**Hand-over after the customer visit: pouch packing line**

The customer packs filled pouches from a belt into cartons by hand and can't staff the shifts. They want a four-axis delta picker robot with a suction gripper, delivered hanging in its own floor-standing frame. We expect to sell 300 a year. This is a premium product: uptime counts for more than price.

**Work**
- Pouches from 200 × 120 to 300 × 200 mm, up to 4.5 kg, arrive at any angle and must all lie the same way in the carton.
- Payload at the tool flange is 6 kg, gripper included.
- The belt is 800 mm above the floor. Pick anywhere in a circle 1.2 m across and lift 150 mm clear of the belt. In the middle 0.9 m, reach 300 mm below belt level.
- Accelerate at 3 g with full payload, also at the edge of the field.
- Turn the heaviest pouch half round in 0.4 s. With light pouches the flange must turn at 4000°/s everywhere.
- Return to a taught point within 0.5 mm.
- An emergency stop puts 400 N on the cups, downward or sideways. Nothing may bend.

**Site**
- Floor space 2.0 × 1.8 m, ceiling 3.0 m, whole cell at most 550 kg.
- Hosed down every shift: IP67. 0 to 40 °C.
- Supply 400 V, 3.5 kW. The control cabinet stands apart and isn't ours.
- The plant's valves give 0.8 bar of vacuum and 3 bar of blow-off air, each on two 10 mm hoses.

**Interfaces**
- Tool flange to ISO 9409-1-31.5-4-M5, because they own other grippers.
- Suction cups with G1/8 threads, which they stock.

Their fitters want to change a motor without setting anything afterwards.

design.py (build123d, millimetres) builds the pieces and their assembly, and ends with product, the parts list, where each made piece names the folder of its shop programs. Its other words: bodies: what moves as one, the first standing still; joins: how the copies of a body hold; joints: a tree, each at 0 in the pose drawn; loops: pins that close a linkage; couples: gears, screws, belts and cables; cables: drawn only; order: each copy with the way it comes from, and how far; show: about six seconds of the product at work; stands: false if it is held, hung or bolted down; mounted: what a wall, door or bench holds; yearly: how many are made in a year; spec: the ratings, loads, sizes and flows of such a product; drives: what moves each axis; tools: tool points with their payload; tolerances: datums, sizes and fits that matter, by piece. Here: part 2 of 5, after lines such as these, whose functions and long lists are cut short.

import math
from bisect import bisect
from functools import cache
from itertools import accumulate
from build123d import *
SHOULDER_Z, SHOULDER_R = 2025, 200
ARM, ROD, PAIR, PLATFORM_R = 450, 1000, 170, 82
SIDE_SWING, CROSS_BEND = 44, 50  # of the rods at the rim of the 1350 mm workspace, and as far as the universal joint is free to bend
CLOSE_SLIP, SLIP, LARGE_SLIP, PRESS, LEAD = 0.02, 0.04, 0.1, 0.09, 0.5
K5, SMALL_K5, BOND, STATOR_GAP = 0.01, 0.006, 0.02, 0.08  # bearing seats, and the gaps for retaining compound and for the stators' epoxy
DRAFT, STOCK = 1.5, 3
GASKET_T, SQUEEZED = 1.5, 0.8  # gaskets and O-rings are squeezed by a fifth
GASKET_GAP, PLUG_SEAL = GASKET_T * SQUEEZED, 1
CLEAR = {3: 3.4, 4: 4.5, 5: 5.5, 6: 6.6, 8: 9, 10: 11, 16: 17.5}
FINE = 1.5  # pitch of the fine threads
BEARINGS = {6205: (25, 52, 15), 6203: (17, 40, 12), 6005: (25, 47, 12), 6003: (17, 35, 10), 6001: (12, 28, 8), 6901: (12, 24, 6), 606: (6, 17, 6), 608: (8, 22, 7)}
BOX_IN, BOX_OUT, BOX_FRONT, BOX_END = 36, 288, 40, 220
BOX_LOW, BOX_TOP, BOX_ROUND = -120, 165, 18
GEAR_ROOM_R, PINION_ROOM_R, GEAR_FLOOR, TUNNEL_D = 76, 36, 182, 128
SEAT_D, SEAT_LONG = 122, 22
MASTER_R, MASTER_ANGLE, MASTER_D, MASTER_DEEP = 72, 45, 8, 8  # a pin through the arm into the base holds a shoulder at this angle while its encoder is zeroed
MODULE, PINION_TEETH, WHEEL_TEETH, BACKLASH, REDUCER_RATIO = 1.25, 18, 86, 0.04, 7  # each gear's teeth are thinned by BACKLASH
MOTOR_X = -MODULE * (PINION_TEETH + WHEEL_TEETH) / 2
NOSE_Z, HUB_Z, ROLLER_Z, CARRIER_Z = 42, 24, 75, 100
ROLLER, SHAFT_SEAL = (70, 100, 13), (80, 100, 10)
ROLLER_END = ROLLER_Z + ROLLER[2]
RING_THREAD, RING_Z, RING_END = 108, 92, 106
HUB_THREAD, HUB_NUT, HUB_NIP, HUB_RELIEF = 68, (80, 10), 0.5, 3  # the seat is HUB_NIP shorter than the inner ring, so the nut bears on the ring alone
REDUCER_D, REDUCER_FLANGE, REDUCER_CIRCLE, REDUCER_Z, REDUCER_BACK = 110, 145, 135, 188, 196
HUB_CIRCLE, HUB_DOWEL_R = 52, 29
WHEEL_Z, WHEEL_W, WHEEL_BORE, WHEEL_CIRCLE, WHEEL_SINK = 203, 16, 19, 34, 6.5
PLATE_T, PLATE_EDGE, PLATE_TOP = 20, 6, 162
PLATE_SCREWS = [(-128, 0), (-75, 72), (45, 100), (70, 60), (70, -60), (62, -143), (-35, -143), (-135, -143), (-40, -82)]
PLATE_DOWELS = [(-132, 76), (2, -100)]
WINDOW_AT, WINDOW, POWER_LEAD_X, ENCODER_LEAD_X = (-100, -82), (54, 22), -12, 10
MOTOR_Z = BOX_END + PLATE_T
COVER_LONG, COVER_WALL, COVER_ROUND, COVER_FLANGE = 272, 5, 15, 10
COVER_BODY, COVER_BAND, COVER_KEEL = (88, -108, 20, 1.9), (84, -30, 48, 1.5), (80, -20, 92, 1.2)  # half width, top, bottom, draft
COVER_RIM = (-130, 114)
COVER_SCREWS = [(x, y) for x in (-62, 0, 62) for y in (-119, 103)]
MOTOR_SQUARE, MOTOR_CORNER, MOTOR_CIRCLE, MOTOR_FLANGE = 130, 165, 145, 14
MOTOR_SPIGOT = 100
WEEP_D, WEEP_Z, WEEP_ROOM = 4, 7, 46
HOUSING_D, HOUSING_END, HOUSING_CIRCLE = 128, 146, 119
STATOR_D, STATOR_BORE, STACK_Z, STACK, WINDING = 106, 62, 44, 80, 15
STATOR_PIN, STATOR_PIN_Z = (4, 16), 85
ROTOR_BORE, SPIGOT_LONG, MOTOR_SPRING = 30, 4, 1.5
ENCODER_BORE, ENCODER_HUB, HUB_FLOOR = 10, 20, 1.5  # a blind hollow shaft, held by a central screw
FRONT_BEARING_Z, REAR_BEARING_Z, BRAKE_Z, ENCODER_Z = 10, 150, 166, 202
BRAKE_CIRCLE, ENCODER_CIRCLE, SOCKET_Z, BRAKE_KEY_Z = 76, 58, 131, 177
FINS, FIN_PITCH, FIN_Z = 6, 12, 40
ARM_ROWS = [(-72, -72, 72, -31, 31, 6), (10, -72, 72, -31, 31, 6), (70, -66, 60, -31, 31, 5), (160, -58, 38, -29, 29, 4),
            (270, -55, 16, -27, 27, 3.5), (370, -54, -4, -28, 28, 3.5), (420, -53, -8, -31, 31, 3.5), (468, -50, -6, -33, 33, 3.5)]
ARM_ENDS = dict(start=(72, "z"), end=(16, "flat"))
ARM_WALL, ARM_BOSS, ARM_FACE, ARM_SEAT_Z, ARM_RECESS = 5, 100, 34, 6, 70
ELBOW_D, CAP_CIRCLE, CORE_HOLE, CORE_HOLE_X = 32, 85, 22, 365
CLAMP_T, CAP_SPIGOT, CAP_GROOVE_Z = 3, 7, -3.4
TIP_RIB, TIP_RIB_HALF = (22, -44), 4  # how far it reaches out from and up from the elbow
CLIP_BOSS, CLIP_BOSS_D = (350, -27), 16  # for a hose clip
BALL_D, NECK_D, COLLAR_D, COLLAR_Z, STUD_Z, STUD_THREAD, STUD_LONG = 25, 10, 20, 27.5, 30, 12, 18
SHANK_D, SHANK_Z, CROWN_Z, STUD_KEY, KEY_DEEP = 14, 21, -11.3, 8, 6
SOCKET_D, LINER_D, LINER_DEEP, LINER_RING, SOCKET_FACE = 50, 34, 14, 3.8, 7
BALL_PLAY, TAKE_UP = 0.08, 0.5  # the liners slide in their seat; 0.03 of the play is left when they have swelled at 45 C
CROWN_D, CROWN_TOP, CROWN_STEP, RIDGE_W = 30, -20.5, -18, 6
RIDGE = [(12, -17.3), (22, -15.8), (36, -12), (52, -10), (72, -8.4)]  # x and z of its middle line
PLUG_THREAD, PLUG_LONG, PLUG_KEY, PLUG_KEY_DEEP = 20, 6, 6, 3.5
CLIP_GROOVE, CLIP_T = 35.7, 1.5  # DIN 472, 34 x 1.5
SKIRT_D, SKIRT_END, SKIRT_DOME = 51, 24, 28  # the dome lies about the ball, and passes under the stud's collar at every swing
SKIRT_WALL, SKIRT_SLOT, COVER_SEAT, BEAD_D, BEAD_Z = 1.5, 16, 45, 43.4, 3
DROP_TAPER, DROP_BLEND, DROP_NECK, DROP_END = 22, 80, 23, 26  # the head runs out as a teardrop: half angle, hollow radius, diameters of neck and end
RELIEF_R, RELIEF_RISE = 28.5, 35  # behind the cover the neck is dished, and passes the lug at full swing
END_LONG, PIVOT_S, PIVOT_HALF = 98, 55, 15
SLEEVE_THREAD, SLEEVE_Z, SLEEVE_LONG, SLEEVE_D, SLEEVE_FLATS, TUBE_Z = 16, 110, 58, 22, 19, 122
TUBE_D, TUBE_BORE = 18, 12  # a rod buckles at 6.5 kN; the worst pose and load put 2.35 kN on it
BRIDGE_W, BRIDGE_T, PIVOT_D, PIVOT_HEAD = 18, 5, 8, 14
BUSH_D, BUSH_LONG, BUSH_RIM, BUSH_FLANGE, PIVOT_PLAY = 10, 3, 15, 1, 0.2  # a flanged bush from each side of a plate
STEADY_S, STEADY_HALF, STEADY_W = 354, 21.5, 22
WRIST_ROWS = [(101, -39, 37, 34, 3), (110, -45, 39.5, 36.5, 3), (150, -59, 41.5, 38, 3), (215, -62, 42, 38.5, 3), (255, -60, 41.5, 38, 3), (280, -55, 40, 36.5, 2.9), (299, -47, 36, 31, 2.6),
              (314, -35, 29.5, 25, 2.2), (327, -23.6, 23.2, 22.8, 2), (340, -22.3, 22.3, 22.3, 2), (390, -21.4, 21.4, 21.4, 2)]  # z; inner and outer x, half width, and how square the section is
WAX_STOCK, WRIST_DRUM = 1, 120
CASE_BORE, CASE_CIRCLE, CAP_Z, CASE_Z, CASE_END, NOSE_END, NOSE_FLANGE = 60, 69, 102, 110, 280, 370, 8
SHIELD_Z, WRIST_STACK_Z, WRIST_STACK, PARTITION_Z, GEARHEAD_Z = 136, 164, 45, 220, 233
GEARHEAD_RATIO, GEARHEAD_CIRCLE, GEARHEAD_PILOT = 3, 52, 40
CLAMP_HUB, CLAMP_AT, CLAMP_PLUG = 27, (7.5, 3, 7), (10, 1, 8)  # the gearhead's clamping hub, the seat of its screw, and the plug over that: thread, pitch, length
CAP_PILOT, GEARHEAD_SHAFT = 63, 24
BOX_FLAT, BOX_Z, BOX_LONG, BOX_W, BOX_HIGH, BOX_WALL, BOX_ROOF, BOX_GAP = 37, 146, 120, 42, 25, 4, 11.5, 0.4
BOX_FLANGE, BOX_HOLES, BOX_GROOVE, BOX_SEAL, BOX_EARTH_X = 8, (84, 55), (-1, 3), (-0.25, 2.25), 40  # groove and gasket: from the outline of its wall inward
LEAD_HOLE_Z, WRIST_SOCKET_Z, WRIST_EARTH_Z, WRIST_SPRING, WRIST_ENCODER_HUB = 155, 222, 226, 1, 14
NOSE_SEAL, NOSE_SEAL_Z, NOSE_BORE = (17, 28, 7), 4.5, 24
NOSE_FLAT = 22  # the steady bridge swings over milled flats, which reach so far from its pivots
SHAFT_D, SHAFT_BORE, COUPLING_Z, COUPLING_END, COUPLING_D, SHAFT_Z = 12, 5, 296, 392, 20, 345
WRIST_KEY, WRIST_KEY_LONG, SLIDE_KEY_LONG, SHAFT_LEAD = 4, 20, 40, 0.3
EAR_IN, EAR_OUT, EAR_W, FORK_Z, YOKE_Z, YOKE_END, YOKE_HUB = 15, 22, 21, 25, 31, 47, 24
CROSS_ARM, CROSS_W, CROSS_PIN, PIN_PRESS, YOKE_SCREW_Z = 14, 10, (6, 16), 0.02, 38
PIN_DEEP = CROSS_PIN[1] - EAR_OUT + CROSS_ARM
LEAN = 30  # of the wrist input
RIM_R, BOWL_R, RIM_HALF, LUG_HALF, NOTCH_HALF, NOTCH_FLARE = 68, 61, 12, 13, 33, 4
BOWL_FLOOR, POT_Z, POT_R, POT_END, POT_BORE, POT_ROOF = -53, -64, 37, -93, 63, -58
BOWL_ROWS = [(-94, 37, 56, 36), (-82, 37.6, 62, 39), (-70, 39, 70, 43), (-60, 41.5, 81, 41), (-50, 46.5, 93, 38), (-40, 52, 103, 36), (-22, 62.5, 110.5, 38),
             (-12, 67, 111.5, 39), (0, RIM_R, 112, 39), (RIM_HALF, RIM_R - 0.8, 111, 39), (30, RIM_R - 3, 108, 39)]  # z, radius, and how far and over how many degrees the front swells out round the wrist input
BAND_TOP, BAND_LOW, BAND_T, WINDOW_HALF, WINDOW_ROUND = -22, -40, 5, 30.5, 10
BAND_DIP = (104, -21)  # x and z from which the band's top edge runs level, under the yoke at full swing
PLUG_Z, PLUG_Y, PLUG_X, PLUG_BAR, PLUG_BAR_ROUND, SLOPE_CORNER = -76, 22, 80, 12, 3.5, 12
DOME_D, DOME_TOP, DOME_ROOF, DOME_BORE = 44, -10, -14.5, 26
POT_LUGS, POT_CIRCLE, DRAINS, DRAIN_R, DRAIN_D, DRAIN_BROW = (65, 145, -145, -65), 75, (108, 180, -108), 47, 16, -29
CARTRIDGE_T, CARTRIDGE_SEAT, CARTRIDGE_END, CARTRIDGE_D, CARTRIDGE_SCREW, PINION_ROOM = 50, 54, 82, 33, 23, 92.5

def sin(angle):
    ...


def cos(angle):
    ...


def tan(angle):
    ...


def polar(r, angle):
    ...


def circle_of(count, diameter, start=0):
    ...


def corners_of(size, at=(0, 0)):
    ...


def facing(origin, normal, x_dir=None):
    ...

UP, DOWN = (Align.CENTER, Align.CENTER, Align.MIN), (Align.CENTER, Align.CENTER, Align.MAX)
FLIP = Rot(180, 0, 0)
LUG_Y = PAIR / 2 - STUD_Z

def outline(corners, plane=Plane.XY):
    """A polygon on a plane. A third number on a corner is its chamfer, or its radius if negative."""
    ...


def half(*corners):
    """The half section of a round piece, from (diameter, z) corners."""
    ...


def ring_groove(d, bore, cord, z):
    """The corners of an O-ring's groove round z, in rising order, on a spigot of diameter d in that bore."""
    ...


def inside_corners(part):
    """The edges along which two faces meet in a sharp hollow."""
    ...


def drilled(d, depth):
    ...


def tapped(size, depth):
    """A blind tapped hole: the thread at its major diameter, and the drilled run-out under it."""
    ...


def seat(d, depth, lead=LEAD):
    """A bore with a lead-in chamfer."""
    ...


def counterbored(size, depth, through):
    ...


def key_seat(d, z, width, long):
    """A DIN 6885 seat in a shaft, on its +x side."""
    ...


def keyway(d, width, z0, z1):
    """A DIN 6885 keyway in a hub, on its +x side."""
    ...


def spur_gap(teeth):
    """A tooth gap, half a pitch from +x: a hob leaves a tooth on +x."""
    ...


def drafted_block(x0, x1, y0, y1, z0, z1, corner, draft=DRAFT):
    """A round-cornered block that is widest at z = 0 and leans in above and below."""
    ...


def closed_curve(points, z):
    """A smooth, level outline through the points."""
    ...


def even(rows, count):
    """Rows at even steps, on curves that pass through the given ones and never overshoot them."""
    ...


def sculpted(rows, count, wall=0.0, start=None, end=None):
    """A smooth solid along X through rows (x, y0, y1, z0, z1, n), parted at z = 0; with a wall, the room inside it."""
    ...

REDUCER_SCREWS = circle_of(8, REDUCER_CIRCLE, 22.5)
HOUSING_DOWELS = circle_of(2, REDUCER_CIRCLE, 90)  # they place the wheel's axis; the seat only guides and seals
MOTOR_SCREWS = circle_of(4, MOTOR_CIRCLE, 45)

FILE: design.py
HUB_SCREWS = circle_of(8, HUB_CIRCLE, 22.5)
WHEEL_SCREWS = circle_of(6, WHEEL_CIRCLE)
ARM_DOWEL, CARRIER_DOWEL = (HUB_DOWEL_R, 0), (-HUB_CIRCLE / 2, 0)


def gear_plate_outline():
    x0, x1, lean = BOX_IN - SHOULDER_R, BOX_OUT - SHOULDER_R, tan(DRAFT)
    return outline([(x0 - BOX_LOW * lean, -BOX_LOW, -BOX_ROUND), (x1 + BOX_LOW * lean, -BOX_LOW, -BOX_ROUND), (x1, 0, -200),
                    (x1 - PLATE_TOP * lean, -PLATE_TOP, -10), (x0 + PLATE_TOP * lean, -PLATE_TOP, -10), (x0, 0, -200)])


def make_gear_plate():
    with BuildPart() as plate:
        extrude(gear_plate_outline(), PLATE_T)
        fillet(plate.edges().group_by(Axis.Z)[-1], PLATE_EDGE)
        with Locations((0, 0, PLATE_T)):
            with Locations(*PLATE_SCREWS):
                counterbored(6, 7, PLATE_T)
            with Locations(*PLATE_DOWELS):  # reamed in one set-up with the motor's seat
                drilled(6, PLATE_T)
            with Locations((MOTOR_X, 0)):  # 130 frame servo flange
                seat(MOTOR_SPIGOT, SPIGOT_LONG + 2 * SQUEEZED)
                drilled(32, PLATE_T)
                with Locations(*MOTOR_SCREWS):
                    tapped(8, 13)
                with Locations(*COVER_SCREWS):
                    tapped(5, 12)
        with BuildSketch(Plane(WINDOW_AT)):
            SlotOverall(*WINDOW)
        extrude(amount=PLATE_T, mode=Mode.SUBTRACT)
    return plate.part


def cover_lobe(size, wall, long):
    half_width, top, bottom, draft = size
    with BuildPart() as lobe:
        add(drafted_block(wall - half_width, half_width - wall, top + wall, bottom - wall, 0, long - wall + STOCK, COVER_ROUND + 2 - wall, draft))
        fillet(lobe.edges().group_by(Axis.Z)[-1], COVER_ROUND - wall)
    return Pos(0, 0, -STOCK) * lobe.part


def cover_rim_sketch():
    with BuildSketch() as rim:
        with Locations((0, sum(COVER_RIM) / 2)):
            RectangleRounded(2 * COVER_BODY[0] + 2, COVER_RIM[1] - COVER_RIM[0], 16)
    return rim.sketch


def cover_skin(wall):
    """A box, a band and a narrower keel; the two creases between them fade toward the tip."""
    return cover_lobe(COVER_BODY, wall, COVER_LONG) + cover_lobe(COVER_BAND, wall, COVER_LONG - 1) + cover_lobe(COVER_KEEL, wall, COVER_LONG - 2)


@cache
def motor_cover_casting():
    with BuildPart() as cover:
        add(cover_skin(0))
        fillet(inside_corners(cover.part), 6)
        with Locations((0, 0, -STOCK)):
            add(drafted_block(-COVER_BODY[0] - 1, COVER_BODY[0] + 1, *COVER_RIM, 0, COVER_FLANGE + STOCK, 16))
        fillet(inside_corners(cover.part), 2)
        add(cover_skin(COVER_WALL), mode=Mode.SUBTRACT)
    return cover.part


def make_motor_cover():
    with BuildPart() as cover:
        add(motor_cover_casting())
        split(bisect_by=Plane.XY, keep=Keep.TOP)
        with Locations((0, 0, COVER_FLANGE)), Locations(*COVER_SCREWS):
            drilled(CLEAR[5], COVER_FLANGE)
    return cover.part


def make_cover_gasket():
    with BuildPart() as gasket:
        with BuildSketch():
            add(cover_rim_sketch())
            top, bottom = COVER_BODY[1] + COVER_WALL, COVER_KEEL[2] - COVER_WALL
            with Locations((0, (top + bottom) / 2)):
                RectangleRounded(2 * (COVER_KEEL[0] - COVER_WALL), bottom - top, 12, mode=Mode.SUBTRACT)
            with Locations(*COVER_SCREWS):
                Circle(CLEAR[5] / 2, mode=Mode.SUBTRACT)
        extrude(amount=GASKET_T)
    return gasket.part


def make_bearing_housing():
    """Carries the reducer, the crossed-roller bearing and, outside both, the two seals: the bearing runs in the gear oil. z = 0 is its nose."""
    z = lambda along: along - NOSE_Z
    seal, outside, pilot = SHAFT_SEAL[1], SEAT_D - 1, SEAT_D - LARGE_SLIP
    groove = z(GEAR_FLOOR) - 12
    with BuildPart() as housing:
        revolve(half((seal, 0, 1), (outside, 0, 1), (outside, groove - 10), (pilot, groove - 8), *ring_groove(pilot, SEAT_D, 3, groove + 2),
                     (pilot, z(GEAR_FLOOR)), (REDUCER_FLANGE, z(GEAR_FLOOR), LEAD), (REDUCER_FLANGE, z(REDUCER_Z), LEAD), (REDUCER_D, z(REDUCER_Z), 1),
                     (REDUCER_D, z(RING_END) + 2), (RING_THREAD, z(RING_END) + 1), (RING_THREAD, z(RING_Z)), (RING_THREAD + 1, z(RING_Z)), (RING_THREAD + 1, z(ROLLER_END)),
                     (ROLLER[1], z(ROLLER_END), LEAD), (ROLLER[1], z(ROLLER_Z)), (92, z(ROLLER_Z)), (92, 2 * SHAFT_SEAL[2] + 1), (seal, 2 * SHAFT_SEAL[2] + 1)), Axis.Z)
        with Locations((0, 0, z(REDUCER_Z))):
            with Locations(*REDUCER_SCREWS):
                drilled(CLEAR[5], REDUCER_Z - GEAR_FLOOR)
            with Locations(*HOUSING_DOWELS):
                drilled(4, REDUCER_Z - GEAR_FLOOR)
    return housing.part


def make_bearing_nut():
    """Screws down on the bearing's outer ring."""
    thread, end = RING_Z - ROLLER_END, RING_END - ROLLER_END
    with BuildPart() as nut:
        revolve(half((92, 0, LEAD), (ROLLER[1] - 1, 0, LEAD), (ROLLER[1] - 1, thread), (RING_THREAD, thread, 1), (RING_THREAD, end, 1), (92, end, LEAD)), Axis.Z)
        with Locations((0, 0, end)):  # notches for a face spanner
            Box(RING_THREAD + 2, 8, 2, align=DOWN, mode=Mode.SUBTRACT)
    return nut.part


def make_hub_nut():
    """Clamps the bearing's inner ring against the hub's shoulder, clear of the reducer's carrier."""
    outside, long = HUB_NUT
    with BuildPart() as nut:
        revolve(half((HUB_THREAD, 0), (outside, 0, LEAD), (outside, long, LEAD), (HUB_THREAD, long)), Axis.Z)
        with Locations((0, 0, long)):  # notches for a face spanner
            Box(outside + 2, 8, 2, align=DOWN, mode=Mode.SUBTRACT)
    return nut.part


def make_output_hub():
    """Stainless, since it is washed as far as the outer seal's lip. Only its end face meets the reducer's carrier."""
    shoulder, step, end, core = ROLLER_Z - HUB_Z, ROLLER_END - HUB_NIP - HUB_Z, CARRIER_Z - HUB_Z, HUB_THREAD - 2.5
    with BuildPart() as hub:
        revolve(half((30, 0, LEAD), (SHAFT_SEAL[0] - SLIP, 0, 1), (SHAFT_SEAL[0] - SLIP, shoulder, 1), (ROLLER[0] + K5, shoulder), (ROLLER[0] + K5, step, LEAD),
                     (core, step), (core, step + HUB_RELIEF), (HUB_THREAD, step + HUB_RELIEF), (HUB_THREAD, end, 1), (CLEAR[10], end), (CLEAR[10], end - 14), (30, end - 14)), Axis.Z)
        with Locations((0, 0, end)):
            with Locations(*HUB_SCREWS):
                drilled(CLEAR[8], end)
            with Locations(CARRIER_DOWEL):
                drilled(6, 12)
        with Locations(FLIP), Locations(ARM_DOWEL):
            drilled(6, 12)
    return hub.part


def make_input_wheel():
    """Centred on the reducer's input flange and screwed to it: six M6 of class 12.9 hold 170 N m by friction, against a peak of 54."""
    with BuildPart() as wheel:
        tip = MODULE * (WHEEL_TEETH + 2)
        revolve(half((WHEEL_BORE, 0, LEAD), (tip, 0, LEAD), (tip, WHEEL_W, LEAD), (WHEEL_BORE, WHEEL_W, LEAD)), Axis.Z)
        with Locations((0, 0, WHEEL_W)), Locations(*WHEEL_SCREWS):
            counterbored(6, WHEEL_SINK, WHEEL_W)
        with Locations((0, 0, WHEEL_W)), PolarLocations(33, 6, 30):  # lightening holes
            drilled(20, WHEEL_W)
        with BuildSketch():
            with PolarLocations(0, WHEEL_TEETH):
                add(spur_gap(WHEEL_TEETH))
        extrude(amount=WHEEL_W, mode=Mode.SUBTRACT)
    return wheel.part


def make_clamp_ring():
    """Spreads the load of the eight arm screws over the casting."""
    with BuildPart() as clamp:
        with BuildSketch():
            Circle(ARM_RECESS / 2 - 1)
            Circle(HUB_CIRCLE / 2 - 8, mode=Mode.SUBTRACT)
            with Locations(*HUB_SCREWS):
                Circle(CLEAR[8] / 2, mode=Mode.SUBTRACT)
        extrude(amount=CLAMP_T)
    return clamp.part


def make_hub_cap():
    with BuildPart() as cap:
        spigot = ARM_RECESS - 0.2
        revolve(half((0, -CAP_SPIGOT), (spigot, -CAP_SPIGOT, LEAD), *ring_groove(spigot, ARM_RECESS, 2, CAP_GROOVE_Z), (spigot, 0), (ARM_BOSS - 2, 0), (ARM_BOSS - 2, 4, -2), (0, 4)), Axis.Z)
        with Locations((0, 0, 4)), Locations(*circle_of(3, CAP_CIRCLE)):
            drilled(CLEAR[4], 4)
    return cap.part


# Shoulder motor

HOUSING_SCREWS = circle_of(4, HOUSING_CIRCLE, 22.5)
BRAKE_SCREWS = circle_of(3, BRAKE_CIRCLE, 30)
ENCODER_SCREWS = circle_of(2, ENCODER_CIRCLE)
TEETH_Z, TEETH_W = WHEEL_Z - 1 - MOTOR_Z, WHEEL_W + 2
BRAKE_LEAD = polar(49.5, -90)
WEEP_HOLE, WEEP_DEEP = facing((0, MOTOR_SQUARE / 2, WEEP_Z), (0, 1, 0)), (MOTOR_SQUARE - WEEP_ROOM) / 2 + 1
STATOR_PIN_AT = facing((0, -HOUSING_D / 2, STATOR_PIN_Z), (0, -1, 0))


def make_front_shield():
    bearing, pilot = BEARINGS[6205], STATOR_D - 4 - LARGE_SLIP
    end = FRONT_BEARING_Z + bearing[2]
    with BuildPart() as shield:
        revolve(half((40, -SPIGOT_LONG, LEAD), (MOTOR_SPIGOT - CLOSE_SLIP, -SPIGOT_LONG, LEAD), (MOTOR_SPIGOT - CLOSE_SLIP, 0), (MOTOR_CORNER, 0, LEAD), (MOTOR_CORNER, MOTOR_FLANGE, LEAD), (pilot, MOTOR_FLANGE),
                     (pilot, MOTOR_FLANGE + 4, LEAD), (66, MOTOR_FLANGE + 4), (66, end, LEAD), (bearing[1], end, LEAD), (bearing[1], FRONT_BEARING_Z), (WEEP_ROOM, FRONT_BEARING_Z),
                     (WEEP_ROOM, 4.5), (32, 4.5), (32, 3), (40, 3)), Axis.Z)
        Box(MOTOR_SQUARE, MOTOR_SQUARE, 100, mode=Mode.INTERSECT)
        with Locations((0, 0, MOTOR_FLANGE)), Locations(*MOTOR_SCREWS):
            drilled(CLEAR[8], MOTOR_FLANGE)
        with Locations(FLIP), Locations(*[(x, -y) for x, y in HOUSING_SCREWS]):
            counterbored(4, 5, MOTOR_FLANGE)
        with Locations(WEEP_HOLE):  # oil that passes the seal runs down into the motor cover, short of bearing and winding
            drilled(WEEP_D, WEEP_DEEP)
    return shield.part


def motor_housing_outside():
    """The finned skin as cast, with stock on both ends."""
    long, root = HOUSING_END - MOTOR_FLANGE, HOUSING_D - 10
    fins = [(d, FIN_Z - MOTOR_FLANGE + k * FIN_PITCH + dz, *edge) for k in range(FINS) for d, dz, *edge in ((HOUSING_D, -1), (root, 1.5, -2), (root, 4.5, -2), (HOUSING_D, 7))]
    lean = HOUSING_D * tan(1.2)
    ends = [(0, -STOCK), (HOUSING_D, lean - STOCK), (HOUSING_D, long + STOCK - lean), (0, long + STOCK)]
    with BuildPart() as housing:
        add(turned((0, -2 * STOCK), (HOUSING_D, -2 * STOCK), *fins, (HOUSING_D, long + 2 * STOCK), (0, long + 2 * STOCK)))
        extrude(outline(ends + [(-y, z) for y, z in ends[2:0:-1]], Plane.YZ), HOUSING_D, both=True, mode=Mode.INTERSECT)
    return housing.part


def make_motor_housing():
    long, shoulder, outside = HOUSING_END - MOTOR_FLANGE, STACK_Z - MOTOR_FLANGE, HOUSING_D + 2
    with BuildPart() as housing:
        add(motor_housing_outside())
        revolve(half((STATOR_D - 4, 0, LEAD), (outside, 0), (outside, long), (STATOR_D, long, 1), (STATOR_D, shoulder), (STATOR_D - 4, shoulder)), Axis.Z, mode=Mode.INTERSECT)
        with Locations((0, 0, long)), Locations(*HOUSING_SCREWS):
            tapped(4, 12)
        with Locations(FLIP), Locations(*[(x, -y) for x, y in HOUSING_SCREWS]):
            tapped(4, 13)
        with Locations(facing((0, 2 - HOUSING_D / 2, SOCKET_Z - MOTOR_FLANGE), (0, -1, 0))):  # M16 x 1.5 for the power socket
            Cylinder(11, 5, align=UP, mode=Mode.SUBTRACT)
            drilled(16, 14)
        with Locations(Pos(0, 0, -MOTOR_FLANGE) * STATOR_PIN_AT):
            drilled(*STATOR_PIN)
    return housing.part


def make_rear_shield():
    bearing, long = BEARINGS[6203], BRAKE_Z - HOUSING_END
    floor = REAR_BEARING_Z + bearing[2] + MOTOR_SPRING - HOUSING_END
    with BuildPart() as shield:
        revolve(half((bearing[1], -4, LEAD), (STATOR_D - LARGE_SLIP, -4, LEAD), (STATOR_D - LARGE_SLIP, 0), (HOUSING_D, 0, LEAD), (HOUSING_D, long, 1), (34, long, LEAD), (34, floor), (bearing[1], floor)), Axis.Z)
        with Locations((0, 0, long)):
            with Locations(*HOUSING_SCREWS):
                drilled(CLEAR[4], long)
            with Locations(*BRAKE_SCREWS):
                tapped(4, 11)
            with Locations(BRAKE_LEAD):
                drilled(5, long + 4)
    return shield.part


def make_motor_shaft():
    """The first-stage pinion is cut on its nose."""
    front, rear = BEARINGS[6205], BEARINGS[6203]
    tip, collar, back = MODULE * (PINION_TEETH + 2), FRONT_BEARING_Z + front[2], REAR_BEARING_Z + rear[2]
    with BuildPart() as shaft:
        revolve(half((0, TEETH_Z), (tip - 0.1, TEETH_Z, LEAD), (tip - 0.1, TEETH_Z + TEETH_W), (19, TEETH_Z + TEETH_W), (19, -7), (front[0] + K5, -7, 1.5), (front[0] + K5, collar), (32, collar), (32, STACK_Z),
                     (ROTOR_BORE - SLIP, STACK_Z), (ROTOR_BORE - SLIP, STACK_Z + STACK, 1), (22, STACK_Z + STACK), (22, REAR_BEARING_Z), (rear[0] + K5, REAR_BEARING_Z), (rear[0] + K5, back + 2, LEAD), (15, back + 2),
                     (15, ENCODER_Z - 4, LEAD), (ENCODER_BORE - SLIP, ENCODER_Z - 4), (ENCODER_BORE - SLIP, ENCODER_Z + ENCODER_HUB, LEAD), (0, ENCODER_Z + ENCODER_HUB)), Axis.Z)
        with Locations((0, 0, ENCODER_Z + ENCODER_HUB)):
            tapped(4, 9)
        key_seat(15, BRAKE_KEY_Z, 5, 16)
        with BuildSketch(Plane.XY.offset(TEETH_Z)):
            with PolarLocations(0, PINION_TEETH):
                add(spur_gap(PINION_TEETH))
        extrude(amount=TEETH_W, mode=Mode.SUBTRACT)
    return shaft.part


# Upper arm

@cache
def arm_outside():
    """The skin as cast, with stock on the hub's faces and the ends of the elbow bar."""
    face, end = ARM_FACE + 2, LUG_Y + 2
    with BuildPart() as arm:
        add(sculpted(ARM_ROWS, 36, **ARM_ENDS))
        revolve(half((0, -face), (ARM_BOSS, -face), (ARM_BOSS + 4, 0), (ARM_BOSS, face), (0, face)), Axis.Z)
        revolve(half((0, -face), (ARM_RECESS - 5, -face), (ARM_RECESS - 8, -1, -6), (0, -1)), Axis.Z, mode=Mode.SUBTRACT)  # the recess as cast
        with Locations((ARM, 0)):
            add(Solid.revolve(half((0, -end), (ELBOW_D - 4, -end), (ELBOW_D + 4, 0), (ELBOW_D - 4, end), (0, end)), 360, Axis.Z))
            add(drafted_block(-14, 13, -30, 2, -26, 26, 8, 3))
            add(drafted_block(0, *TIP_RIB, 0, -TIP_RIB_HALF, TIP_RIB_HALF, 5, 10))  # the rib down the middle of the tip
        with Locations(CLIP_BOSS):
            Cone(CLIP_BOSS_D / 2 + 3, CLIP_BOSS_D / 2, face, align=UP)
    return arm.part


@cache
def arm_room():
    """The core: it prints out behind the hub and on top near the tip."""
    with BuildPart() as room:
        add(sculpted(ARM_ROWS, 36, ARM_WALL, **ARM_ENDS))
        split(bisect_by=Plane.YZ.offset(ARM - 32), keep=Keep.BOTTOM)
        Cylinder(ARM_BOSS / 2 - 1, 100, mode=Mode.SUBTRACT)
        with Locations((MASTER_R, 0)):
            Cylinder(MASTER_D / 2 + ARM_WALL, 100, mode=Mode.SUBTRACT)
        with Locations((*CLIP_BOSS, ARM_FACE - 17)):
            Cylinder(CLIP_BOSS_D / 2, 17, align=UP, mode=Mode.SUBTRACT)
        with Locations(facing((-55, 0, 0), (-1, 0, 0)), facing((CORE_HOLE_X, -35, 0), (0, -1, 0))):
            Cylinder(CORE_HOLE / 2, 50, align=UP)
    return room.part


def make_upper_arm():
    with BuildPart() as arm:
        add(arm_outside())
        add(arm_room(), mode=Mode.SUBTRACT)
        for side in (Location(), FLIP):
            with Locations(side):
                with Locations((0, 0, ARM_FACE)):
                    Cylinder(ARM_BOSS / 2 + 5, 5, align=UP, mode=Mode.SUBTRACT)
                with Locations((ARM, 0, LUG_Y)):
                    Cylinder(ELBOW_D / 2 + 5, 5, align=UP, mode=Mode.SUBTRACT)
                    tapped(STUD_THREAD, STUD_LONG + 3)
        with Locations((*CLIP_BOSS, ARM_FACE)):
            Cylinder(CLIP_BOSS_D, 5, align=UP, mode=Mode.SUBTRACT)
            tapped(5, 10)
        with Locations((0, 0, ARM_FACE)):
            seat(SHAFT_SEAL[0], ARM_FACE - HUB_Z, 1)
            with Locations((MASTER_R, 0)):
                drilled(MASTER_D, 2 * ARM_FACE)
        with Locations((0, 0, HUB_Z)):
            with Locations(*HUB_SCREWS):
                drilled(CLEAR[8], HUB_Z - ARM_SEAT_Z)
            with Locations(ARM_DOWEL):
                drilled(6, 11)
        with Locations(FLIP), Locations((0, 0, ARM_FACE)):
            seat(ARM_RECESS, ARM_FACE + ARM_SEAT_Z)
            with Locations(*circle_of(3, CAP_CIRCLE)):
                tapped(4, 10)
    return arm.part


# Ball joints and rods

def make_ball_stud():
    """The ball's centre is the origin; z points into the arm or the platform. A hexagon key drives it through the rod end's crown."""
    r, end = BALL_D / 2, STUD_Z + STUD_LONG
    neck, crown = math.sqrt(r ** 2 - NECK_D ** 2 / 4), math.sqrt(r ** 2 - CROWN_Z ** 2)
    with BuildPart() as stud:
        with BuildSketch(Plane.XZ) as side:
            with BuildLine():
                RadiusArc((crown, CROWN_Z), (r, 0), -r)
                RadiusArc((r, 0), (NECK_D / 2, neck), -r)
                Polyline((NECK_D / 2, neck), (SHANK_D / 2, SHANK_Z), (SHANK_D / 2, COLLAR_Z), (COLLAR_D / 2, COLLAR_Z), (COLLAR_D / 2, STUD_Z), (4.7, STUD_Z), (4.7, STUD_Z + 3),
                         (STUD_THREAD / 2, STUD_Z + 3), (STUD_THREAD / 2, end - 1), (STUD_THREAD / 2 - 1, end), (0, end), (0, CROWN_Z), (crown, CROWN_Z))
            make_face()
            fillet(side.vertices().filter_by(lambda v: min(abs(v.Y - neck), abs(v.Y - COLLAR_Z)) < 0.01 and v.X < SHANK_D / 2 + 0.01), 1.6)
        revolve(axis=Axis.Z)
        hexagon(STUD_KEY + 0.1, CROWN_Z, CROWN_Z + KEY_DEEP, Mode.SUBTRACT)
        with Locations(Pos(0, 0, CROWN_Z) * FLIP):
            drilled(STUD_KEY, KEY_DEEP + 1)
    return stud.part


@cache
def rod_end_casting():
    """z is the socket's axis, x runs along the rod, y along the pivot."""
    r, neck, end = SOCKET_D / 2, DROP_NECK / 2, END_LONG + 1
    flank, throat = polar(r, 90 - DROP_TAPER), ((r - neck * cos(DROP_TAPER)) / sin(DROP_TAPER), neck)
    with BuildPart() as drop:
        with BuildSketch() as side:
            with BuildLine():
                RadiusArc((-r, 0), flank, r)
                Polyline(flank, throat, (end, DROP_END / 2), (end, 0), (-r, 0))
            make_face()
            fillet(side.vertices().sort_by_distance(throat)[0], DROP_BLEND)
        revolve(axis=Axis.X)
        split(bisect_by=Plane.XY.offset(CROWN_STEP), keep=Keep.TOP)
        revolve(half((0, BEAD_Z), (2 * RELIEF_R, BEAD_Z, -6), (2 * (RELIEF_R + r / tan(RELIEF_RISE)), BEAD_Z + r), (0, BEAD_Z + r)), Axis.Z, mode=Mode.SUBTRACT)
        revolve(half((0, CROWN_TOP), (CROWN_D - 2, CROWN_TOP), (CROWN_D, CROWN_STEP), (CROWN_D, BEAD_Z), (COVER_SEAT, BEAD_Z), (COVER_SEAT, SOCKET_FACE), (0, SOCKET_FACE)), Axis.Z)
        with BuildLine(Plane.XZ) as ridge:  # from the crown down the neck
            Spline(*RIDGE)
        with BuildSketch(Plane(ridge.line @ 0, z_dir=ridge.line % 0)):
            Circle(RIDGE_W / 2)
        sweep(path=ridge.line)
        for way in (-1, 1):  # pivot bosses
            with Locations(facing((PIVOT_S, 0, 0), (0, way, 0))):
                Cylinder(6.5, PIVOT_HALF + 0.5, align=UP)
        with Locations((0, 0, SOCKET_FACE)):  # the socket as cored
            drilled(LINER_D - 2, SOCKET_FACE + LINER_DEEP - 1)
    return drop.part


def make_rod_end():
    with BuildPart() as end:
        add(rod_end_casting())
        split(bisect_by=Plane.YZ.offset(END_LONG), keep=Keep.BOTTOM)
        with Locations((0, 0, SOCKET_FACE)):
            seat(LINER_D, SOCKET_FACE + LINER_DEEP + TAKE_UP, 0.4)
        drilled(PLUG_THREAD, -CROWN_TOP)  # M20 x 1.5
        with Locations((0, 0, LINER_RING + CLIP_T)):
            drilled(CLIP_GROOVE, CLIP_T + 0.1)
        revolve(half((BEAD_D, BEAD_Z), (COVER_SEAT + 2, BEAD_Z), (COVER_SEAT + 2, BEAD_Z + CLIP_T + 0.1), (BEAD_D, BEAD_Z + CLIP_T + 0.1)), Axis.Z, mode=Mode.SUBTRACT)
        with Locations(*[facing((PIVOT_S, side * PIVOT_HALF, 0), (0, side, 0)) for side in (-1, 1)]):
            Cylinder(7, 3, align=UP, mode=Mode.SUBTRACT)
            drilled(5, PIVOT_HALF)
        with Locations(facing((END_LONG, 0, 0), (1, 0, 0))):  # M16 x 1.5
            drilled(SLEEVE_THREAD, 25)
            drilled(SLEEVE_THREAD - FINE, 29)
    return end.part


def make_liner_cup():
    """Its rim stops short of the ring, so that the plug can take up wear."""
    with BuildPart() as cup:
        revolve(half((0, -LINER_DEEP), (LINER_D - CLOSE_SLIP, -LINER_DEEP, 1), (LINER_D - CLOSE_SLIP, -TAKE_UP), (0, -TAKE_UP)), Axis.Z)
        Sphere((BALL_D + BALL_PLAY) / 2, mode=Mode.SUBTRACT)
        drilled(10, LINER_DEEP)  # holds grease, and lets the stud's key through
    return cup.part

def make_liner_ring():
    """Reaches past the ball's equator; its edge wipes the ball."""
    with BuildPart() as ring:
        revolve(half((0, 0), (LINER_D - CLOSE_SLIP, 0, 0.3), (LINER_D - CLOSE_SLIP, LINER_RING), (0, LINER_RING)), Axis.Z)
        Sphere((BALL_D + BALL_PLAY) / 2, mode=Mode.SUBTRACT)
    return ring.part


def make_socket_plug():
    """Presses cup, ball and ring against the circlip; it is set until the joint turns at 0.3 to 0.5 N m, without play. z = 0 is its outer face."""
    with BuildPart() as plug:
        revolve(half((0, -PLUG_LONG), (PLUG_THREAD, -PLUG_LONG, 1), (PLUG_THREAD, 0, 1), (0, 0)), Axis.Z)
        hexagon(PLUG_KEY + 0.1, -PLUG_KEY_DEEP, 0, Mode.SUBTRACT)
        drilled(PLUG_KEY, PLUG_KEY_DEEP + 0.5)
    return plug.part


def cover_dome(wall):
    """A drum with a domed shoulder and a flat top, so far inside the cover's skin."""
    with BuildPart() as dome:
        with Locations((0, 0, BEAD_Z + 0.1)):
            Cylinder(SKIRT_D / 2 - wall, SKIRT_END - wall - BEAD_Z - 0.1, align=UP)
        Sphere(SKIRT_DOME - wall, mode=Mode.INTERSECT)
        fillet(dome.edges().filter_by(GeomType.CIRCLE).filter_by(lambda edge: edge.is_closed and edge.center().Z > SOCKET_FACE), 8 - wall)
    return dome.part


def cover_room():
    """The cover's inside, with the bead."""
    groove = BEAD_Z + CLIP_T
    with BuildPart() as room:
        add(cover_dome(SKIRT_WALL))
        split(bisect_by=Plane.XY.offset(SOCKET_FACE + 1), keep=Keep.TOP)
        revolve(half((0, 0), (BEAD_D, 0), (BEAD_D, groove), (COVER_SEAT, groove), (COVER_SEAT, SOCKET_FACE), (SKIRT_D - 2 * SKIRT_WALL, SOCKET_FACE + 1), (0, SOCKET_FACE + 1)), Axis.Z)
    return room.part


def make_joint_cover():
    """A boot: its bead snaps into the rod end's groove. The bridges keep the rods from spinning, so the stud swings in one plane, and has a slot there."""
    swing, far = SIDE_SWING + 1, 2 * SKIRT_DOME
    with BuildPart() as cover:
        add(cover_dome(0))
        add(cover_room(), mode=Mode.SUBTRACT)
        with BuildPart(mode=Mode.SUBTRACT):
            extrude(outline([(0, 0), polar(far, 90 - swing), polar(far, 90 + swing)], Plane.XZ), SKIRT_SLOT / 2, both=True)
            with Locations(Rot(0, swing, 0), Rot(0, -swing, 0)):
                Cylinder(SKIRT_SLOT / 2, far, align=UP)
    return cover.part


def make_rod_sleeve():
    """z = 0 is the shoulder. The rod gets its length in the bonding jig; the nut locks the rod end square."""
    tip, floor = END_LONG - 20 - SLEEVE_Z, TUBE_Z - SLEEVE_Z
    with BuildPart() as sleeve:
        revolve(half((6, tip), (SLEEVE_THREAD, tip, 1), (SLEEVE_THREAD, -3), (13.5, -3), (13.5, 0), (SLEEVE_D, 0, 1), (SLEEVE_D, SLEEVE_LONG, 1), (TUBE_D + 0.2, SLEEVE_LONG, 0.3),
                     (TUBE_D + 0.2, floor), (6, floor)), Axis.Z)
        with PolarLocations(SLEEVE_FLATS / 2 + 2, 2):  # spanner flats
            Box(4, SLEEVE_D, floor - 2, align=UP, mode=Mode.SUBTRACT)
    return sleeve.part


def link_plate(width, holes):
    with BuildPart() as plate:
        with BuildSketch():
            SlotCenterToCenter(PAIR, width)
            with GridLocations(PAIR / (holes - 1), 0, holes, 1):
                Circle(BUSH_D / 2, mode=Mode.SUBTRACT)
        extrude(amount=BRIDGE_T)
    return plate.part


def make_bridge_plate():
    return link_plate(BRIDGE_W, 2)


def make_wrist_bridge():
    return link_plate(BRIDGE_W, 3)


def make_steady_bridge():
    return link_plate(STEADY_W, 3)


def make_rod_collar():
    """Bonded on a rod; z is the pivot's axis, and the rod runs along x."""
    with BuildPart() as collar:
        revolve(half((0, -STEADY_HALF), (14, -STEADY_HALF), (28, -12), (28, 12), (14, STEADY_HALF), (0, STEADY_HALF)), Axis.Z)
        Cylinder(TUBE_D / 2 + 0.05, 40, rotation=(0, 90, 0), mode=Mode.SUBTRACT)
        Cylinder(5 / 2, 2 * STEADY_HALF, mode=Mode.SUBTRACT)
    return collar.part


# Wrist actuator

CASE_SCREWS = circle_of(4, CASE_CIRCLE, 45)
GEARHEAD_SCREWS = circle_of(4, GEARHEAD_CIRCLE, 45)
SHIELD_SCREWS = circle_of(2, 36, 90)
BOX_POINTS = corners_of(BOX_HOLES, (BOX_LONG / 2, 0))
BOX_FACE = facing((-BOX_FLAT, 0, BOX_Z), (-1, 0, 0), (0, 0, 1))
BOX_EARTH = Pos(BOX_EARTH_X, 0, BOX_HIGH - BOX_ROOF) * FLIP * Rot(0, 0, -90)
CLAMP_SEAT = facing(CLAMP_AT, (0, 1, 0))
CLAMP_PORT = facing((CLAMP_AT[0], BOX_FLAT - 0.5, GEARHEAD_Z + CLAMP_AT[2]), (0, 1, 0))
SHIELD_T = 12
GEARHEAD_KEY_Z, SLIDE_KEY_Z, YOKE_KEY_Z = COUPLING_Z + GEARHEAD_SHAFT / 2, SHAFT_Z + 3 + SLIDE_KEY_LONG / 2, YOKE_END - 0.5 - WRIST_KEY_LONG / 2


@cache
def wrist_skin():
    """Cap, case, terminal box and nose share one skin, which swells toward the inside and tapers into the steady bridge."""
    rows = [(z, x0, x1, -wide, wide, n) for z, x0, x1, wide, n in WRIST_ROWS]
    return facing((0, 0, 0), (0, 1, 0), (0, 0, 1)) * sculpted(rows, 43)


def wrist_slice(z0, z1, origin):
    """The skin between two heights, with that height as its z = 0."""
    with BuildPart() as piece:
        add(Pos(0, 0, -origin) * wrist_skin())
        split(bisect_by=Plane.XY.offset(z0 - origin), keep=Keep.TOP)
        split(bisect_by=Plane.XY.offset(z1 - origin), keep=Keep.BOTTOM)
    return piece.part


def screw_pocket(width=9):
    """A cast pocket round a screw's head, open toward +x."""
    with BuildPart() as pocket:
        with BuildSketch(), Locations((width, 0)):
            SlotCenterToCenter(2 * width, width)
        extrude(amount=NOSE_END - CASE_END)
    return pocket.part


def wrist_cap_casting():
    """z = 0 is the pivot; the face and the spigot have stock."""
    top, face, side = CAP_Z - PIVOT_S, CASE_Z - PIVOT_S, PIVOT_HALF + WAX_STOCK / 2
    with BuildPart() as cap:
        add(wrist_slice(CAP_Z, CASE_Z + WAX_STOCK, PIVOT_S))
        with Locations((0, 0, face)):
            Cylinder(CAP_PILOT / 2 + WAX_STOCK, 3 + WAX_STOCK, align=UP)
        with BuildSketch(Plane.YZ):
            Circle(10)
            add(outline([(-10, 0), (10, 0), (10, top - 14, -30), (17, top + 1), (-17, top + 1), (-10, top - 14, -30)]))
        extrude(amount=side, both=True)
    return cap.part


def wrist_cap_turning():
    """The cap's face and spigot, on a drum that holds its skin."""
    face, spigot = CASE_Z - PIVOT_S, CAP_PILOT - SLIP
    return turned((0, -12), (WRIST_DRUM, -12), (WRIST_DRUM, face), (spigot, face), (spigot, face + 3, LEAD), (0, face + 3))


def make_wrist_cap():
    """Closes the case, and hangs it by a lug from the middle of the bridge."""
    top, face = CAP_Z - PIVOT_S, CASE_Z - PIVOT_S
    with BuildPart() as cap:
        add(wrist_cap_casting())
        add(wrist_cap_turning(), mode=Mode.INTERSECT)
        with Locations(*[facing((side * PIVOT_HALF, 0, 0), (side, 0, 0)) for side in (-1, 1)]):
            Cylinder((BUSH_RIM + 1) / 2, 3, align=UP, mode=Mode.SUBTRACT)
            drilled(5, PIVOT_HALF)
        with Locations((0, 0, face)), Locations(*CASE_SCREWS):
            drilled(CLEAR[3], face - top)
    return cap.part


def wrist_case_core():
    """The motor's and the gearhead's rooms as cast."""
    z, bore = lambda along: along - CASE_Z, CASE_BORE - 2 * WAX_STOCK
    shoulder, web, end = z(WRIST_STACK_Z) + WRIST_STACK - WAX_STOCK, z(GEARHEAD_Z) - 1, z(CASE_END) + WAX_STOCK
    return turned((0, -WAX_STOCK), (CASE_BORE, -WAX_STOCK), (CASE_BORE, z(SHIELD_Z) + SHIELD_T - WAX_STOCK), (bore, z(SHIELD_Z) + SHIELD_T - WAX_STOCK), (bore, shoulder), (CASE_BORE - 4, shoulder),
                  (CASE_BORE - 4, z(PARTITION_Z), -2), (18, z(PARTITION_Z)), (18, web), (bore, web), (bore, end), (0, end))


@cache
def wrist_case_casting():
    """With stock on both ends, in the seats and on the inner flat."""
    with BuildPart() as case:
        add(wrist_slice(CASE_Z - WAX_STOCK, CASE_END + WAX_STOCK, CASE_Z))
        split(bisect_by=Plane.YZ.offset(-BOX_FLAT - WAX_STOCK), keep=Keep.TOP)
        add(wrist_case_core(), mode=Mode.SUBTRACT)
    return case.part


def wrist_case_turning():
    """The case's faces and bores, in a drum that holds its skin."""
    z, bearing, long = lambda along: along - CASE_Z, BEARINGS[608], CASE_END - CASE_Z
    floor = z(PARTITION_Z) + bearing[2] + WRIST_SPRING
    return turned((CAP_PILOT, 0, LEAD), (WRIST_DRUM, 0), (WRIST_DRUM, long), (CASE_BORE, long, LEAD), (CASE_BORE, z(GEARHEAD_Z) - 1), (18, z(GEARHEAD_Z) - 1), (18, floor),
                  (bearing[1], floor), (bearing[1], z(PARTITION_Z), LEAD), (CASE_BORE - 9, z(PARTITION_Z)), (CASE_BORE - 9, z(WRIST_STACK_Z) + WRIST_STACK),
                  (CASE_BORE, z(WRIST_STACK_Z) + WRIST_STACK), (CASE_BORE, z(SHIELD_Z) + SHIELD_T, LEAD), (CASE_BORE + 2, z(SHIELD_Z) + SHIELD_T),
                  (CASE_BORE + 2, z(SHIELD_Z)), (CAP_PILOT, z(SHIELD_Z) - 2))


def make_wrist_case():
    z, long = lambda along: along - CASE_Z, CASE_END - CASE_Z
    with BuildPart() as case:
        add(wrist_case_casting())
        add(wrist_case_turning(), mode=Mode.INTERSECT)
        split(bisect_by=Plane.YZ.offset(-BOX_FLAT), keep=Keep.TOP)  # the terminal box stands on this flat, which is left bare
        with Locations((0, 0, long)), Locations(*CASE_SCREWS):
            tapped(3, 10)
        with Locations(FLIP), Locations(*CASE_SCREWS):
            tapped(3, 10)
        with Locations(facing((-BOX_FLAT, 0, z(LEAD_HOLE_Z)), (-1, 0, 0))):
            drilled(10, 10)
        with Locations(facing((-BOX_FLAT, 0, z(WRIST_EARTH_Z)), (-1, 0, 0))):
            tapped(4, 10)
        with Locations(Pos(0, 0, -CASE_Z) * BOX_FACE), Locations(*BOX_POINTS):
            tapped(4, 9.5)
        with Locations(Pos(0, 0, -CASE_Z) * CLAMP_PORT):  # M10 x 1, over the screw of the gearhead's clamping hub
            Cylinder(7, 3, align=UP, mode=Mode.SUBTRACT)
            drilled(CLAMP_PLUG[0], 12)
    return case.part


def make_wrist_shield():
    """Pressed into the case; its seat stays a slip fit on the bearing when it has shrunk."""
    bearing = BEARINGS[608]
    with BuildPart() as shield:
        revolve(half((18, 0, LEAD), (CASE_BORE + 2 + PRESS, 0, LEAD), (CASE_BORE + 2 + PRESS, SHIELD_T, LEAD), (bearing[1] + SLIP / 2, SHIELD_T, LEAD), (bearing[1] + SLIP / 2, SHIELD_T - bearing[2]), (18, SHIELD_T - bearing[2])), Axis.Z)
        with Locations((0, 0, SHIELD_T)):
            with Locations(*SHIELD_SCREWS):
                drilled(3, SHIELD_T)
            with Locations((-25, 0)):  # encoder lead
                drilled(7, SHIELD_T)
    return shield.part


def make_wrist_motor_shaft():
    """z = 0 is the rear bearing's shoulder; the gearhead's hub is clamped on its plain nose."""
    z = lambda along: along - SHIELD_Z - SHIELD_T
    journal, rotor, collar, nose = BEARINGS[608][0] + SMALL_K5, 14 - SLIP, z(WRIST_STACK_Z) + WRIST_STACK, z(GEARHEAD_Z)
    rear = z(SHIELD_Z) - WRIST_ENCODER_HUB
    with BuildPart() as shaft:
        revolve(half((0, rear), (6 - SLIP, rear, LEAD), (6 - SLIP, -10), (journal, -10, LEAD), (journal, 0), (12, 0), (12, z(WRIST_STACK_Z) - 4), (rotor, z(WRIST_STACK_Z) - 4, LEAD), (rotor, collar),
                     (18, collar), (18, collar + 4), (12, collar + 4), (12, z(PARTITION_Z)), (journal, z(PARTITION_Z)), (journal, nose + 16, LEAD), (0, nose + 16)), Axis.Z)
        with Locations(Pos(0, 0, rear) * FLIP):
            tapped(3, 6.5)
    return shaft.part


@cache
def wrist_nose_casting():
    """With stock on both ends and in the bore; four pockets take the heads of the case's and the gearhead's screws."""
    with BuildPart() as nose:
        add(wrist_slice(CASE_END - WAX_STOCK, NOSE_END + WAX_STOCK, CASE_END))
        Cylinder(NOSE_BORE / 2 - WAX_STOCK, 2 * NOSE_END, mode=Mode.SUBTRACT)
        with Locations((0, 0, NOSE_FLANGE)), PolarLocations(GEARHEAD_CIRCLE / 2, 4, 45):
            add(screw_pocket(), mode=Mode.SUBTRACT)
    return nose.part


def wrist_nose_turning():
    """The nose's faces and bores, in a drum that holds its skin."""
    long, floor = NOSE_END - CASE_END, NOSE_SEAL_Z + NOSE_SEAL[2]
    return turned((GEARHEAD_PILOT, 0, LEAD), (WRIST_DRUM, 0), (WRIST_DRUM, long), (NOSE_BORE, long, 1), (NOSE_BORE, floor), (NOSE_SEAL[1], floor), (NOSE_SEAL[1], 4, LEAD), (GEARHEAD_PILOT, 4))


def make_wrist_nose():
    """Carries the gearhead and the shaft seal, and pivots in the steady bridge."""
    with BuildPart() as nose:
        add(wrist_nose_casting())
        add(wrist_nose_turning(), mode=Mode.INTERSECT)
        with Locations((0, 0, NOSE_FLANGE)):
            with Locations(*CASE_SCREWS):
                drilled(CLEAR[3], NOSE_FLANGE)
            with Locations(*GEARHEAD_SCREWS):
                drilled(CLEAR[4], NOSE_FLANGE)
        with Locations(*[facing((side * STEADY_HALF, 0, STEADY_S - CASE_END), (side, 0, 0)) for side in (-1, 1)]):
            Box(2 * NOSE_FLAT, 2 * NOSE_FLAT, 3, align=UP, mode=Mode.SUBTRACT)
            drilled(5, STEADY_HALF)
    return nose.part


def box_sketch(wall=0):
    with BuildSketch() as plan:
        with Locations((BOX_LONG / 2, 0)):
            RectangleRounded(BOX_LONG - 2 * wall, BOX_W - 2 * wall, 10 - wall)
    return plan.sketch


@cache
def terminal_box_casting():
    """The swell of the skin, open toward the case: x runs down the rods, z away from the case. Its face has stock."""
    with BuildPart() as box:
        add(BOX_FACE.inverse() * wrist_slice(CASE_Z + BOX_GAP, CASE_END - BOX_GAP, 0))
        split(bisect_by=Plane.XY.offset(-WAX_STOCK), keep=Keep.TOP)
        with Locations((WRIST_SOCKET_Z - BOX_Z, 0, 0)):
            Cylinder(12, BOX_HIGH + WAX_STOCK, align=UP)
        extrude(Pos(0, 0, -WAX_STOCK) * box_sketch(BOX_WALL), BOX_HIGH - BOX_ROOF + WAX_STOCK, mode=Mode.SUBTRACT)
        with Locations(*[Pos(x, y, BOX_FLANGE) * Rot(0, 0, math.copysign(90, y)) for x, y in BOX_POINTS]):
            add(screw_pocket(), mode=Mode.SUBTRACT)
    return box.part


def make_terminal_box():
    """Screwed down metal to metal, with the gasket in a groove."""
    with BuildPart() as box:
        add(terminal_box_casting())
        split(bisect_by=Plane.XY, keep=Keep.TOP)
        extrude(box_sketch(BOX_GROOVE[0]) - box_sketch(BOX_GROOVE[1]), GASKET_GAP, mode=Mode.SUBTRACT)
        with Locations((0, 0, BOX_FLANGE)), Locations(*BOX_POINTS):
            drilled(CLEAR[4], BOX_FLANGE)
        with Locations((WRIST_SOCKET_Z - BOX_Z, 0, BOX_HIGH)):  # M16 x 1.5 for the socket
            Cylinder(12.5, 3, align=UP, mode=Mode.SUBTRACT)
            drilled(16, BOX_ROOF)
        with Locations(BOX_EARTH):
            tapped(4, 7.2)
    return box.part


def make_box_gasket():
    with BuildPart() as gasket:
        extrude(box_sketch(BOX_SEAL[0]), GASKET_T)
        extrude(box_sketch(BOX_SEAL[1]), GASKET_T, mode=Mode.SUBTRACT)
    return gasket.part


def make_shaft_coupling():
    """A bronze tube, keyed and bonded on the gearhead; the ground drive shaft and its long key slide in it, greased."""
    long = COUPLING_END - COUPLING_Z
    with BuildPart() as coupling:
        revolve(half((SHAFT_D, 0, LEAD), (COUPLING_D, 0, LEAD), (COUPLING_D, long, 1), (SHAFT_D, long, LEAD)), Axis.Z)
        keyway(SHAFT_D, WRIST_KEY, 0, long)
    return coupling.part


def make_drive_shaft():
    long = ROD - SHAFT_Z - FORK_Z
    with BuildPart() as shaft:
        revolve(half((SHAFT_BORE, 0), (SHAFT_D - SLIP, 0, SHAFT_LEAD), (SHAFT_D - SLIP, long, SHAFT_LEAD), (SHAFT_BORE, long)), Axis.Z)
        for along, key in ((SLIDE_KEY_Z, SLIDE_KEY_LONG), (ROD - YOKE_KEY_Z, WRIST_KEY_LONG)):
            key_seat(SHAFT_D, along - SHAFT_Z, WRIST_KEY, key)
    return shaft.part


def yoke_casting():
    """The cross's centre is the origin, the ears' axis is x, and the shaft lies along z; the hub's end has stock."""
    with BuildPart() as yoke:
        with BuildSketch(Plane.XZ):
            add(outline([(-EAR_OUT, -EAR_W), (EAR_OUT, -EAR_W), (EAR_OUT, YOKE_Z, -16), (-EAR_OUT, YOKE_Z, -16)]))
            Rectangle(YOKE_HUB, YOKE_END + 1, align=(Align.CENTER, Align.MIN))
            add(outline([(-EAR_IN, -EAR_W), (EAR_IN, -EAR_W), (EAR_IN, FORK_Z, -10), (-EAR_IN, FORK_Z, -10)]), mode=Mode.SUBTRACT)
        extrude(amount=YOKE_HUB / 2, both=True)
        with BuildSketch(Plane.YZ):
            Circle(EAR_W / 2)
            add(outline([(-EAR_W / 2, 0), (EAR_W / 2, 0), (EAR_W / 2, FORK_Z - 3, -6), (YOKE_HUB / 2, FORK_Z + 3), (YOKE_HUB / 2, YOKE_END + 1),
                         (-YOKE_HUB / 2, YOKE_END + 1), (-YOKE_HUB / 2, FORK_Z + 3), (-EAR_W / 2, FORK_Z - 3, -6)]))
        extrude(amount=EAR_OUT, both=True, mode=Mode.INTERSECT)
        with Locations((0, 0, YOKE_Z + 2)), PolarLocations(YOKE_HUB / 2 + 6.5, 4, 45):  # eight-sided hub
            Box(10, 20, YOKE_END, align=UP, mode=Mode.SUBTRACT)
    return yoke.part


def make_yoke():
    """The peak torque, with the joint fully bent, puts 250 N on each bearing: under a third of its static rating."""
    bearing = BEARINGS[606]
    with BuildPart() as yoke:
        add(yoke_casting())
        split(bisect_by=Plane.XY.offset(YOKE_END), keep=Keep.BOTTOM)
        with Locations((0, 0, YOKE_END)):
            seat(SHAFT_D, YOKE_END - FORK_Z + 1, 0.4)
        keyway(SHAFT_D, WRIST_KEY, FORK_Z - 2, YOKE_END)
        with Locations(*[facing((side * EAR_OUT, 0, 0), (side, 0, 0)) for side in (-1, 1)]):
            seat(bearing[1] + BOND, bearing[2], 0.3)
            drilled(bearing[1] - 2, EAR_OUT - EAR_IN)
        with Locations(*[facing((x * YOKE_HUB / 2, y * YOKE_HUB / 2, YOKE_SCREW_Z), (x, y, 0)) for x, y in ((0, 1), (-1, 0))]):
            drilled(4, YOKE_HUB / 2)
    return yoke.part


def make_cross():
    """Its trunnions are four hardened pins, each pressed to the floor of its hole."""
    with BuildPart() as cross:
        with BuildSketch() as plan:
            Rectangle(2 * CROSS_ARM, CROSS_W)
            Rectangle(CROSS_W, 2 * CROSS_ARM)
            fillet(plan.vertices().sort_by_distance((0, 0, 0))[:4], 3.5)
        extrude(amount=CROSS_W / 2, both=True)
        with Locations(*[facing((*polar(CROSS_ARM, a), 0), (*polar(1, a), 0)) for a in (0, 90, 180, 270)]):
            drilled(CROSS_PIN[0] - PIN_PRESS, PIN_DEEP)
    return cross.part


# Platform and wrist gearbox

POT_POINTS = [polar(POT_CIRCLE / 2, a) for a in POT_LUGS]
DRAIN_POINTS = [polar(DRAIN_R, a) for a in DRAINS]
CHEEK_X, BOWL_FRONT = PLATFORM_R + LUG_HALF, max(row[2] for row in BOWL_ROWS) + 1


def on_input(along, out):
    """(x, z) of a point so far down the input axis and so far outward from it."""
    return PLATFORM_R - along * sin(LEAN) + out * cos(LEAN), -along * cos(LEAN) - out * sin(LEAN)


def bowl_section(z, r, front, spread):
    """A level section of the platform: round, with a swell toward +x."""
    return closed_curve([polar(r + (front - r) * math.exp(-(abs(a) / spread) ** 3.4), a) for a in range(-180, 180, 5)], z)


def notch_room():
    """The room for the universal joint: it follows the band, and drops straight from its lower edge."""
    rows = [(z, r - BAND_T, front - BAND_T, spread) for z, r, front, spread in BOWL_ROWS if BAND_LOW <= z <= BAND_TOP]
    with BuildPart() as room:
        add(Solid.make_loft([bowl_section(z, *row[1:]) for z, row in ((PLUG_Z, rows[0]), *[(row[0], row) for row in rows], (RIM_HALF + 1, rows[-1]))], ruled=True))
        side = [(WINDOW_HALF, PLUG_Z + PLUG_BAR / 2), (WINDOW_HALF, BAND_LOW), (NOTCH_HALF, BAND_TOP), (NOTCH_HALF, RIM_HALF + 1)]
        extrude(outline(side + [(-y, z) for y, z in side[::-1]], Plane.YZ.offset(POT_R - 1)), PLATFORM_R, mode=Mode.INTERSECT)
    return room.part


def bowl_room(top):
    """The hollow of the bowl, round the dome that holds the spindle's upper bearing."""
    return Solid.revolve(half((0, top), (2 * BOWL_R, top), (2 * BOWL_R, -9, -8), (2 * POT_R + 2, BOWL_FLOOR, -3), (DOME_D + 2, BOWL_FLOOR, -2), (DOME_D - 2, DOME_TOP, -10), (0, DOME_TOP)), 360, Axis.Z)


def band_dip():
    """The room over the band, which dips toward its middle."""
    with BuildPart() as room:
        extrude(outline([(CHEEK_X, -RIM_HALF), BAND_DIP, (BOWL_FRONT, BAND_DIP[1]), (BOWL_FRONT, RIM_HALF + 1), (CHEEK_X, RIM_HALF + 1)], Plane.XZ), 50, both=True)
    return room.part


def notch_flare():
    """Room for the yoke at full swing."""
    flare = [(-NOTCH_HALF, -RIM_HALF), (NOTCH_HALF, -RIM_HALF), (NOTCH_HALF + NOTCH_FLARE, RIM_HALF), (-NOTCH_HALF - NOTCH_FLARE, RIM_HALF)]
    with BuildPart() as room:
        extrude(outline(flare, Plane.YZ.offset(POT_R)), PLATFORM_R)
    return room.part


def bowl_skin():
    """Pot, chin, bowl, rim, cheeks and band are one surface; the window lies under the band."""
    sill = PLUG_Z + PLUG_BAR / 2
    with BuildPart() as body:
        add(Solid.make_loft([bowl_section(*row) for row in even(BOWL_ROWS, 23)]))
        split(bisect_by=Plane.XY.offset(RIM_HALF), keep=Keep.BOTTOM)
        window = [(-WINDOW_HALF, sill), (WINDOW_HALF, sill), (WINDOW_HALF, BAND_LOW, -WINDOW_ROUND), (-WINDOW_HALF, BAND_LOW, -WINDOW_ROUND)]
        extrude(outline(window, Plane.YZ.offset(POT_R)), BOWL_FRONT, mode=Mode.SUBTRACT)
        add(band_dip(), mode=Mode.SUBTRACT)
    return body.part


def pinion_housing():
    """The slope that carries the pinion, and the bar with the two grease plugs."""
    seat_z = CARTRIDGE_SEAT - 1
    front = on_input(seat_z, 21)[0]
    slope = [(20, WINDOW_HALF), (front - SLOPE_CORNER, WINDOW_HALF), (front, WINDOW_HALF - SLOPE_CORNER, -2.5 * SLOPE_CORNER)]
    bar = [(20, WINDOW_HALF), (PLUG_X + 0.5, WINDOW_HALF, -PLUG_BAR_ROUND)]
    with BuildPart() as housing:
        for plan, low, high in ((slope, PLUG_Z, -PLUG_Z), (bar, PLUG_Z - PLUG_BAR / 2, PLUG_BAR)):
            extrude(outline(plan + [(x, -y, *edge) for x, y, *edge in plan[::-1]], Plane.XY.offset(low)), high)
        side = [on_input(seat_z, -20), on_input(seat_z, 40), (PLATFORM_R + 2, POT_END), (20, POT_END), (20, BOWL_FLOOR - 2), on_input(seat_z + 20, -20)]
        extrude(outline(side, Plane.XZ), NOTCH_HALF, both=True, mode=Mode.INTERSECT)
    return housing.part
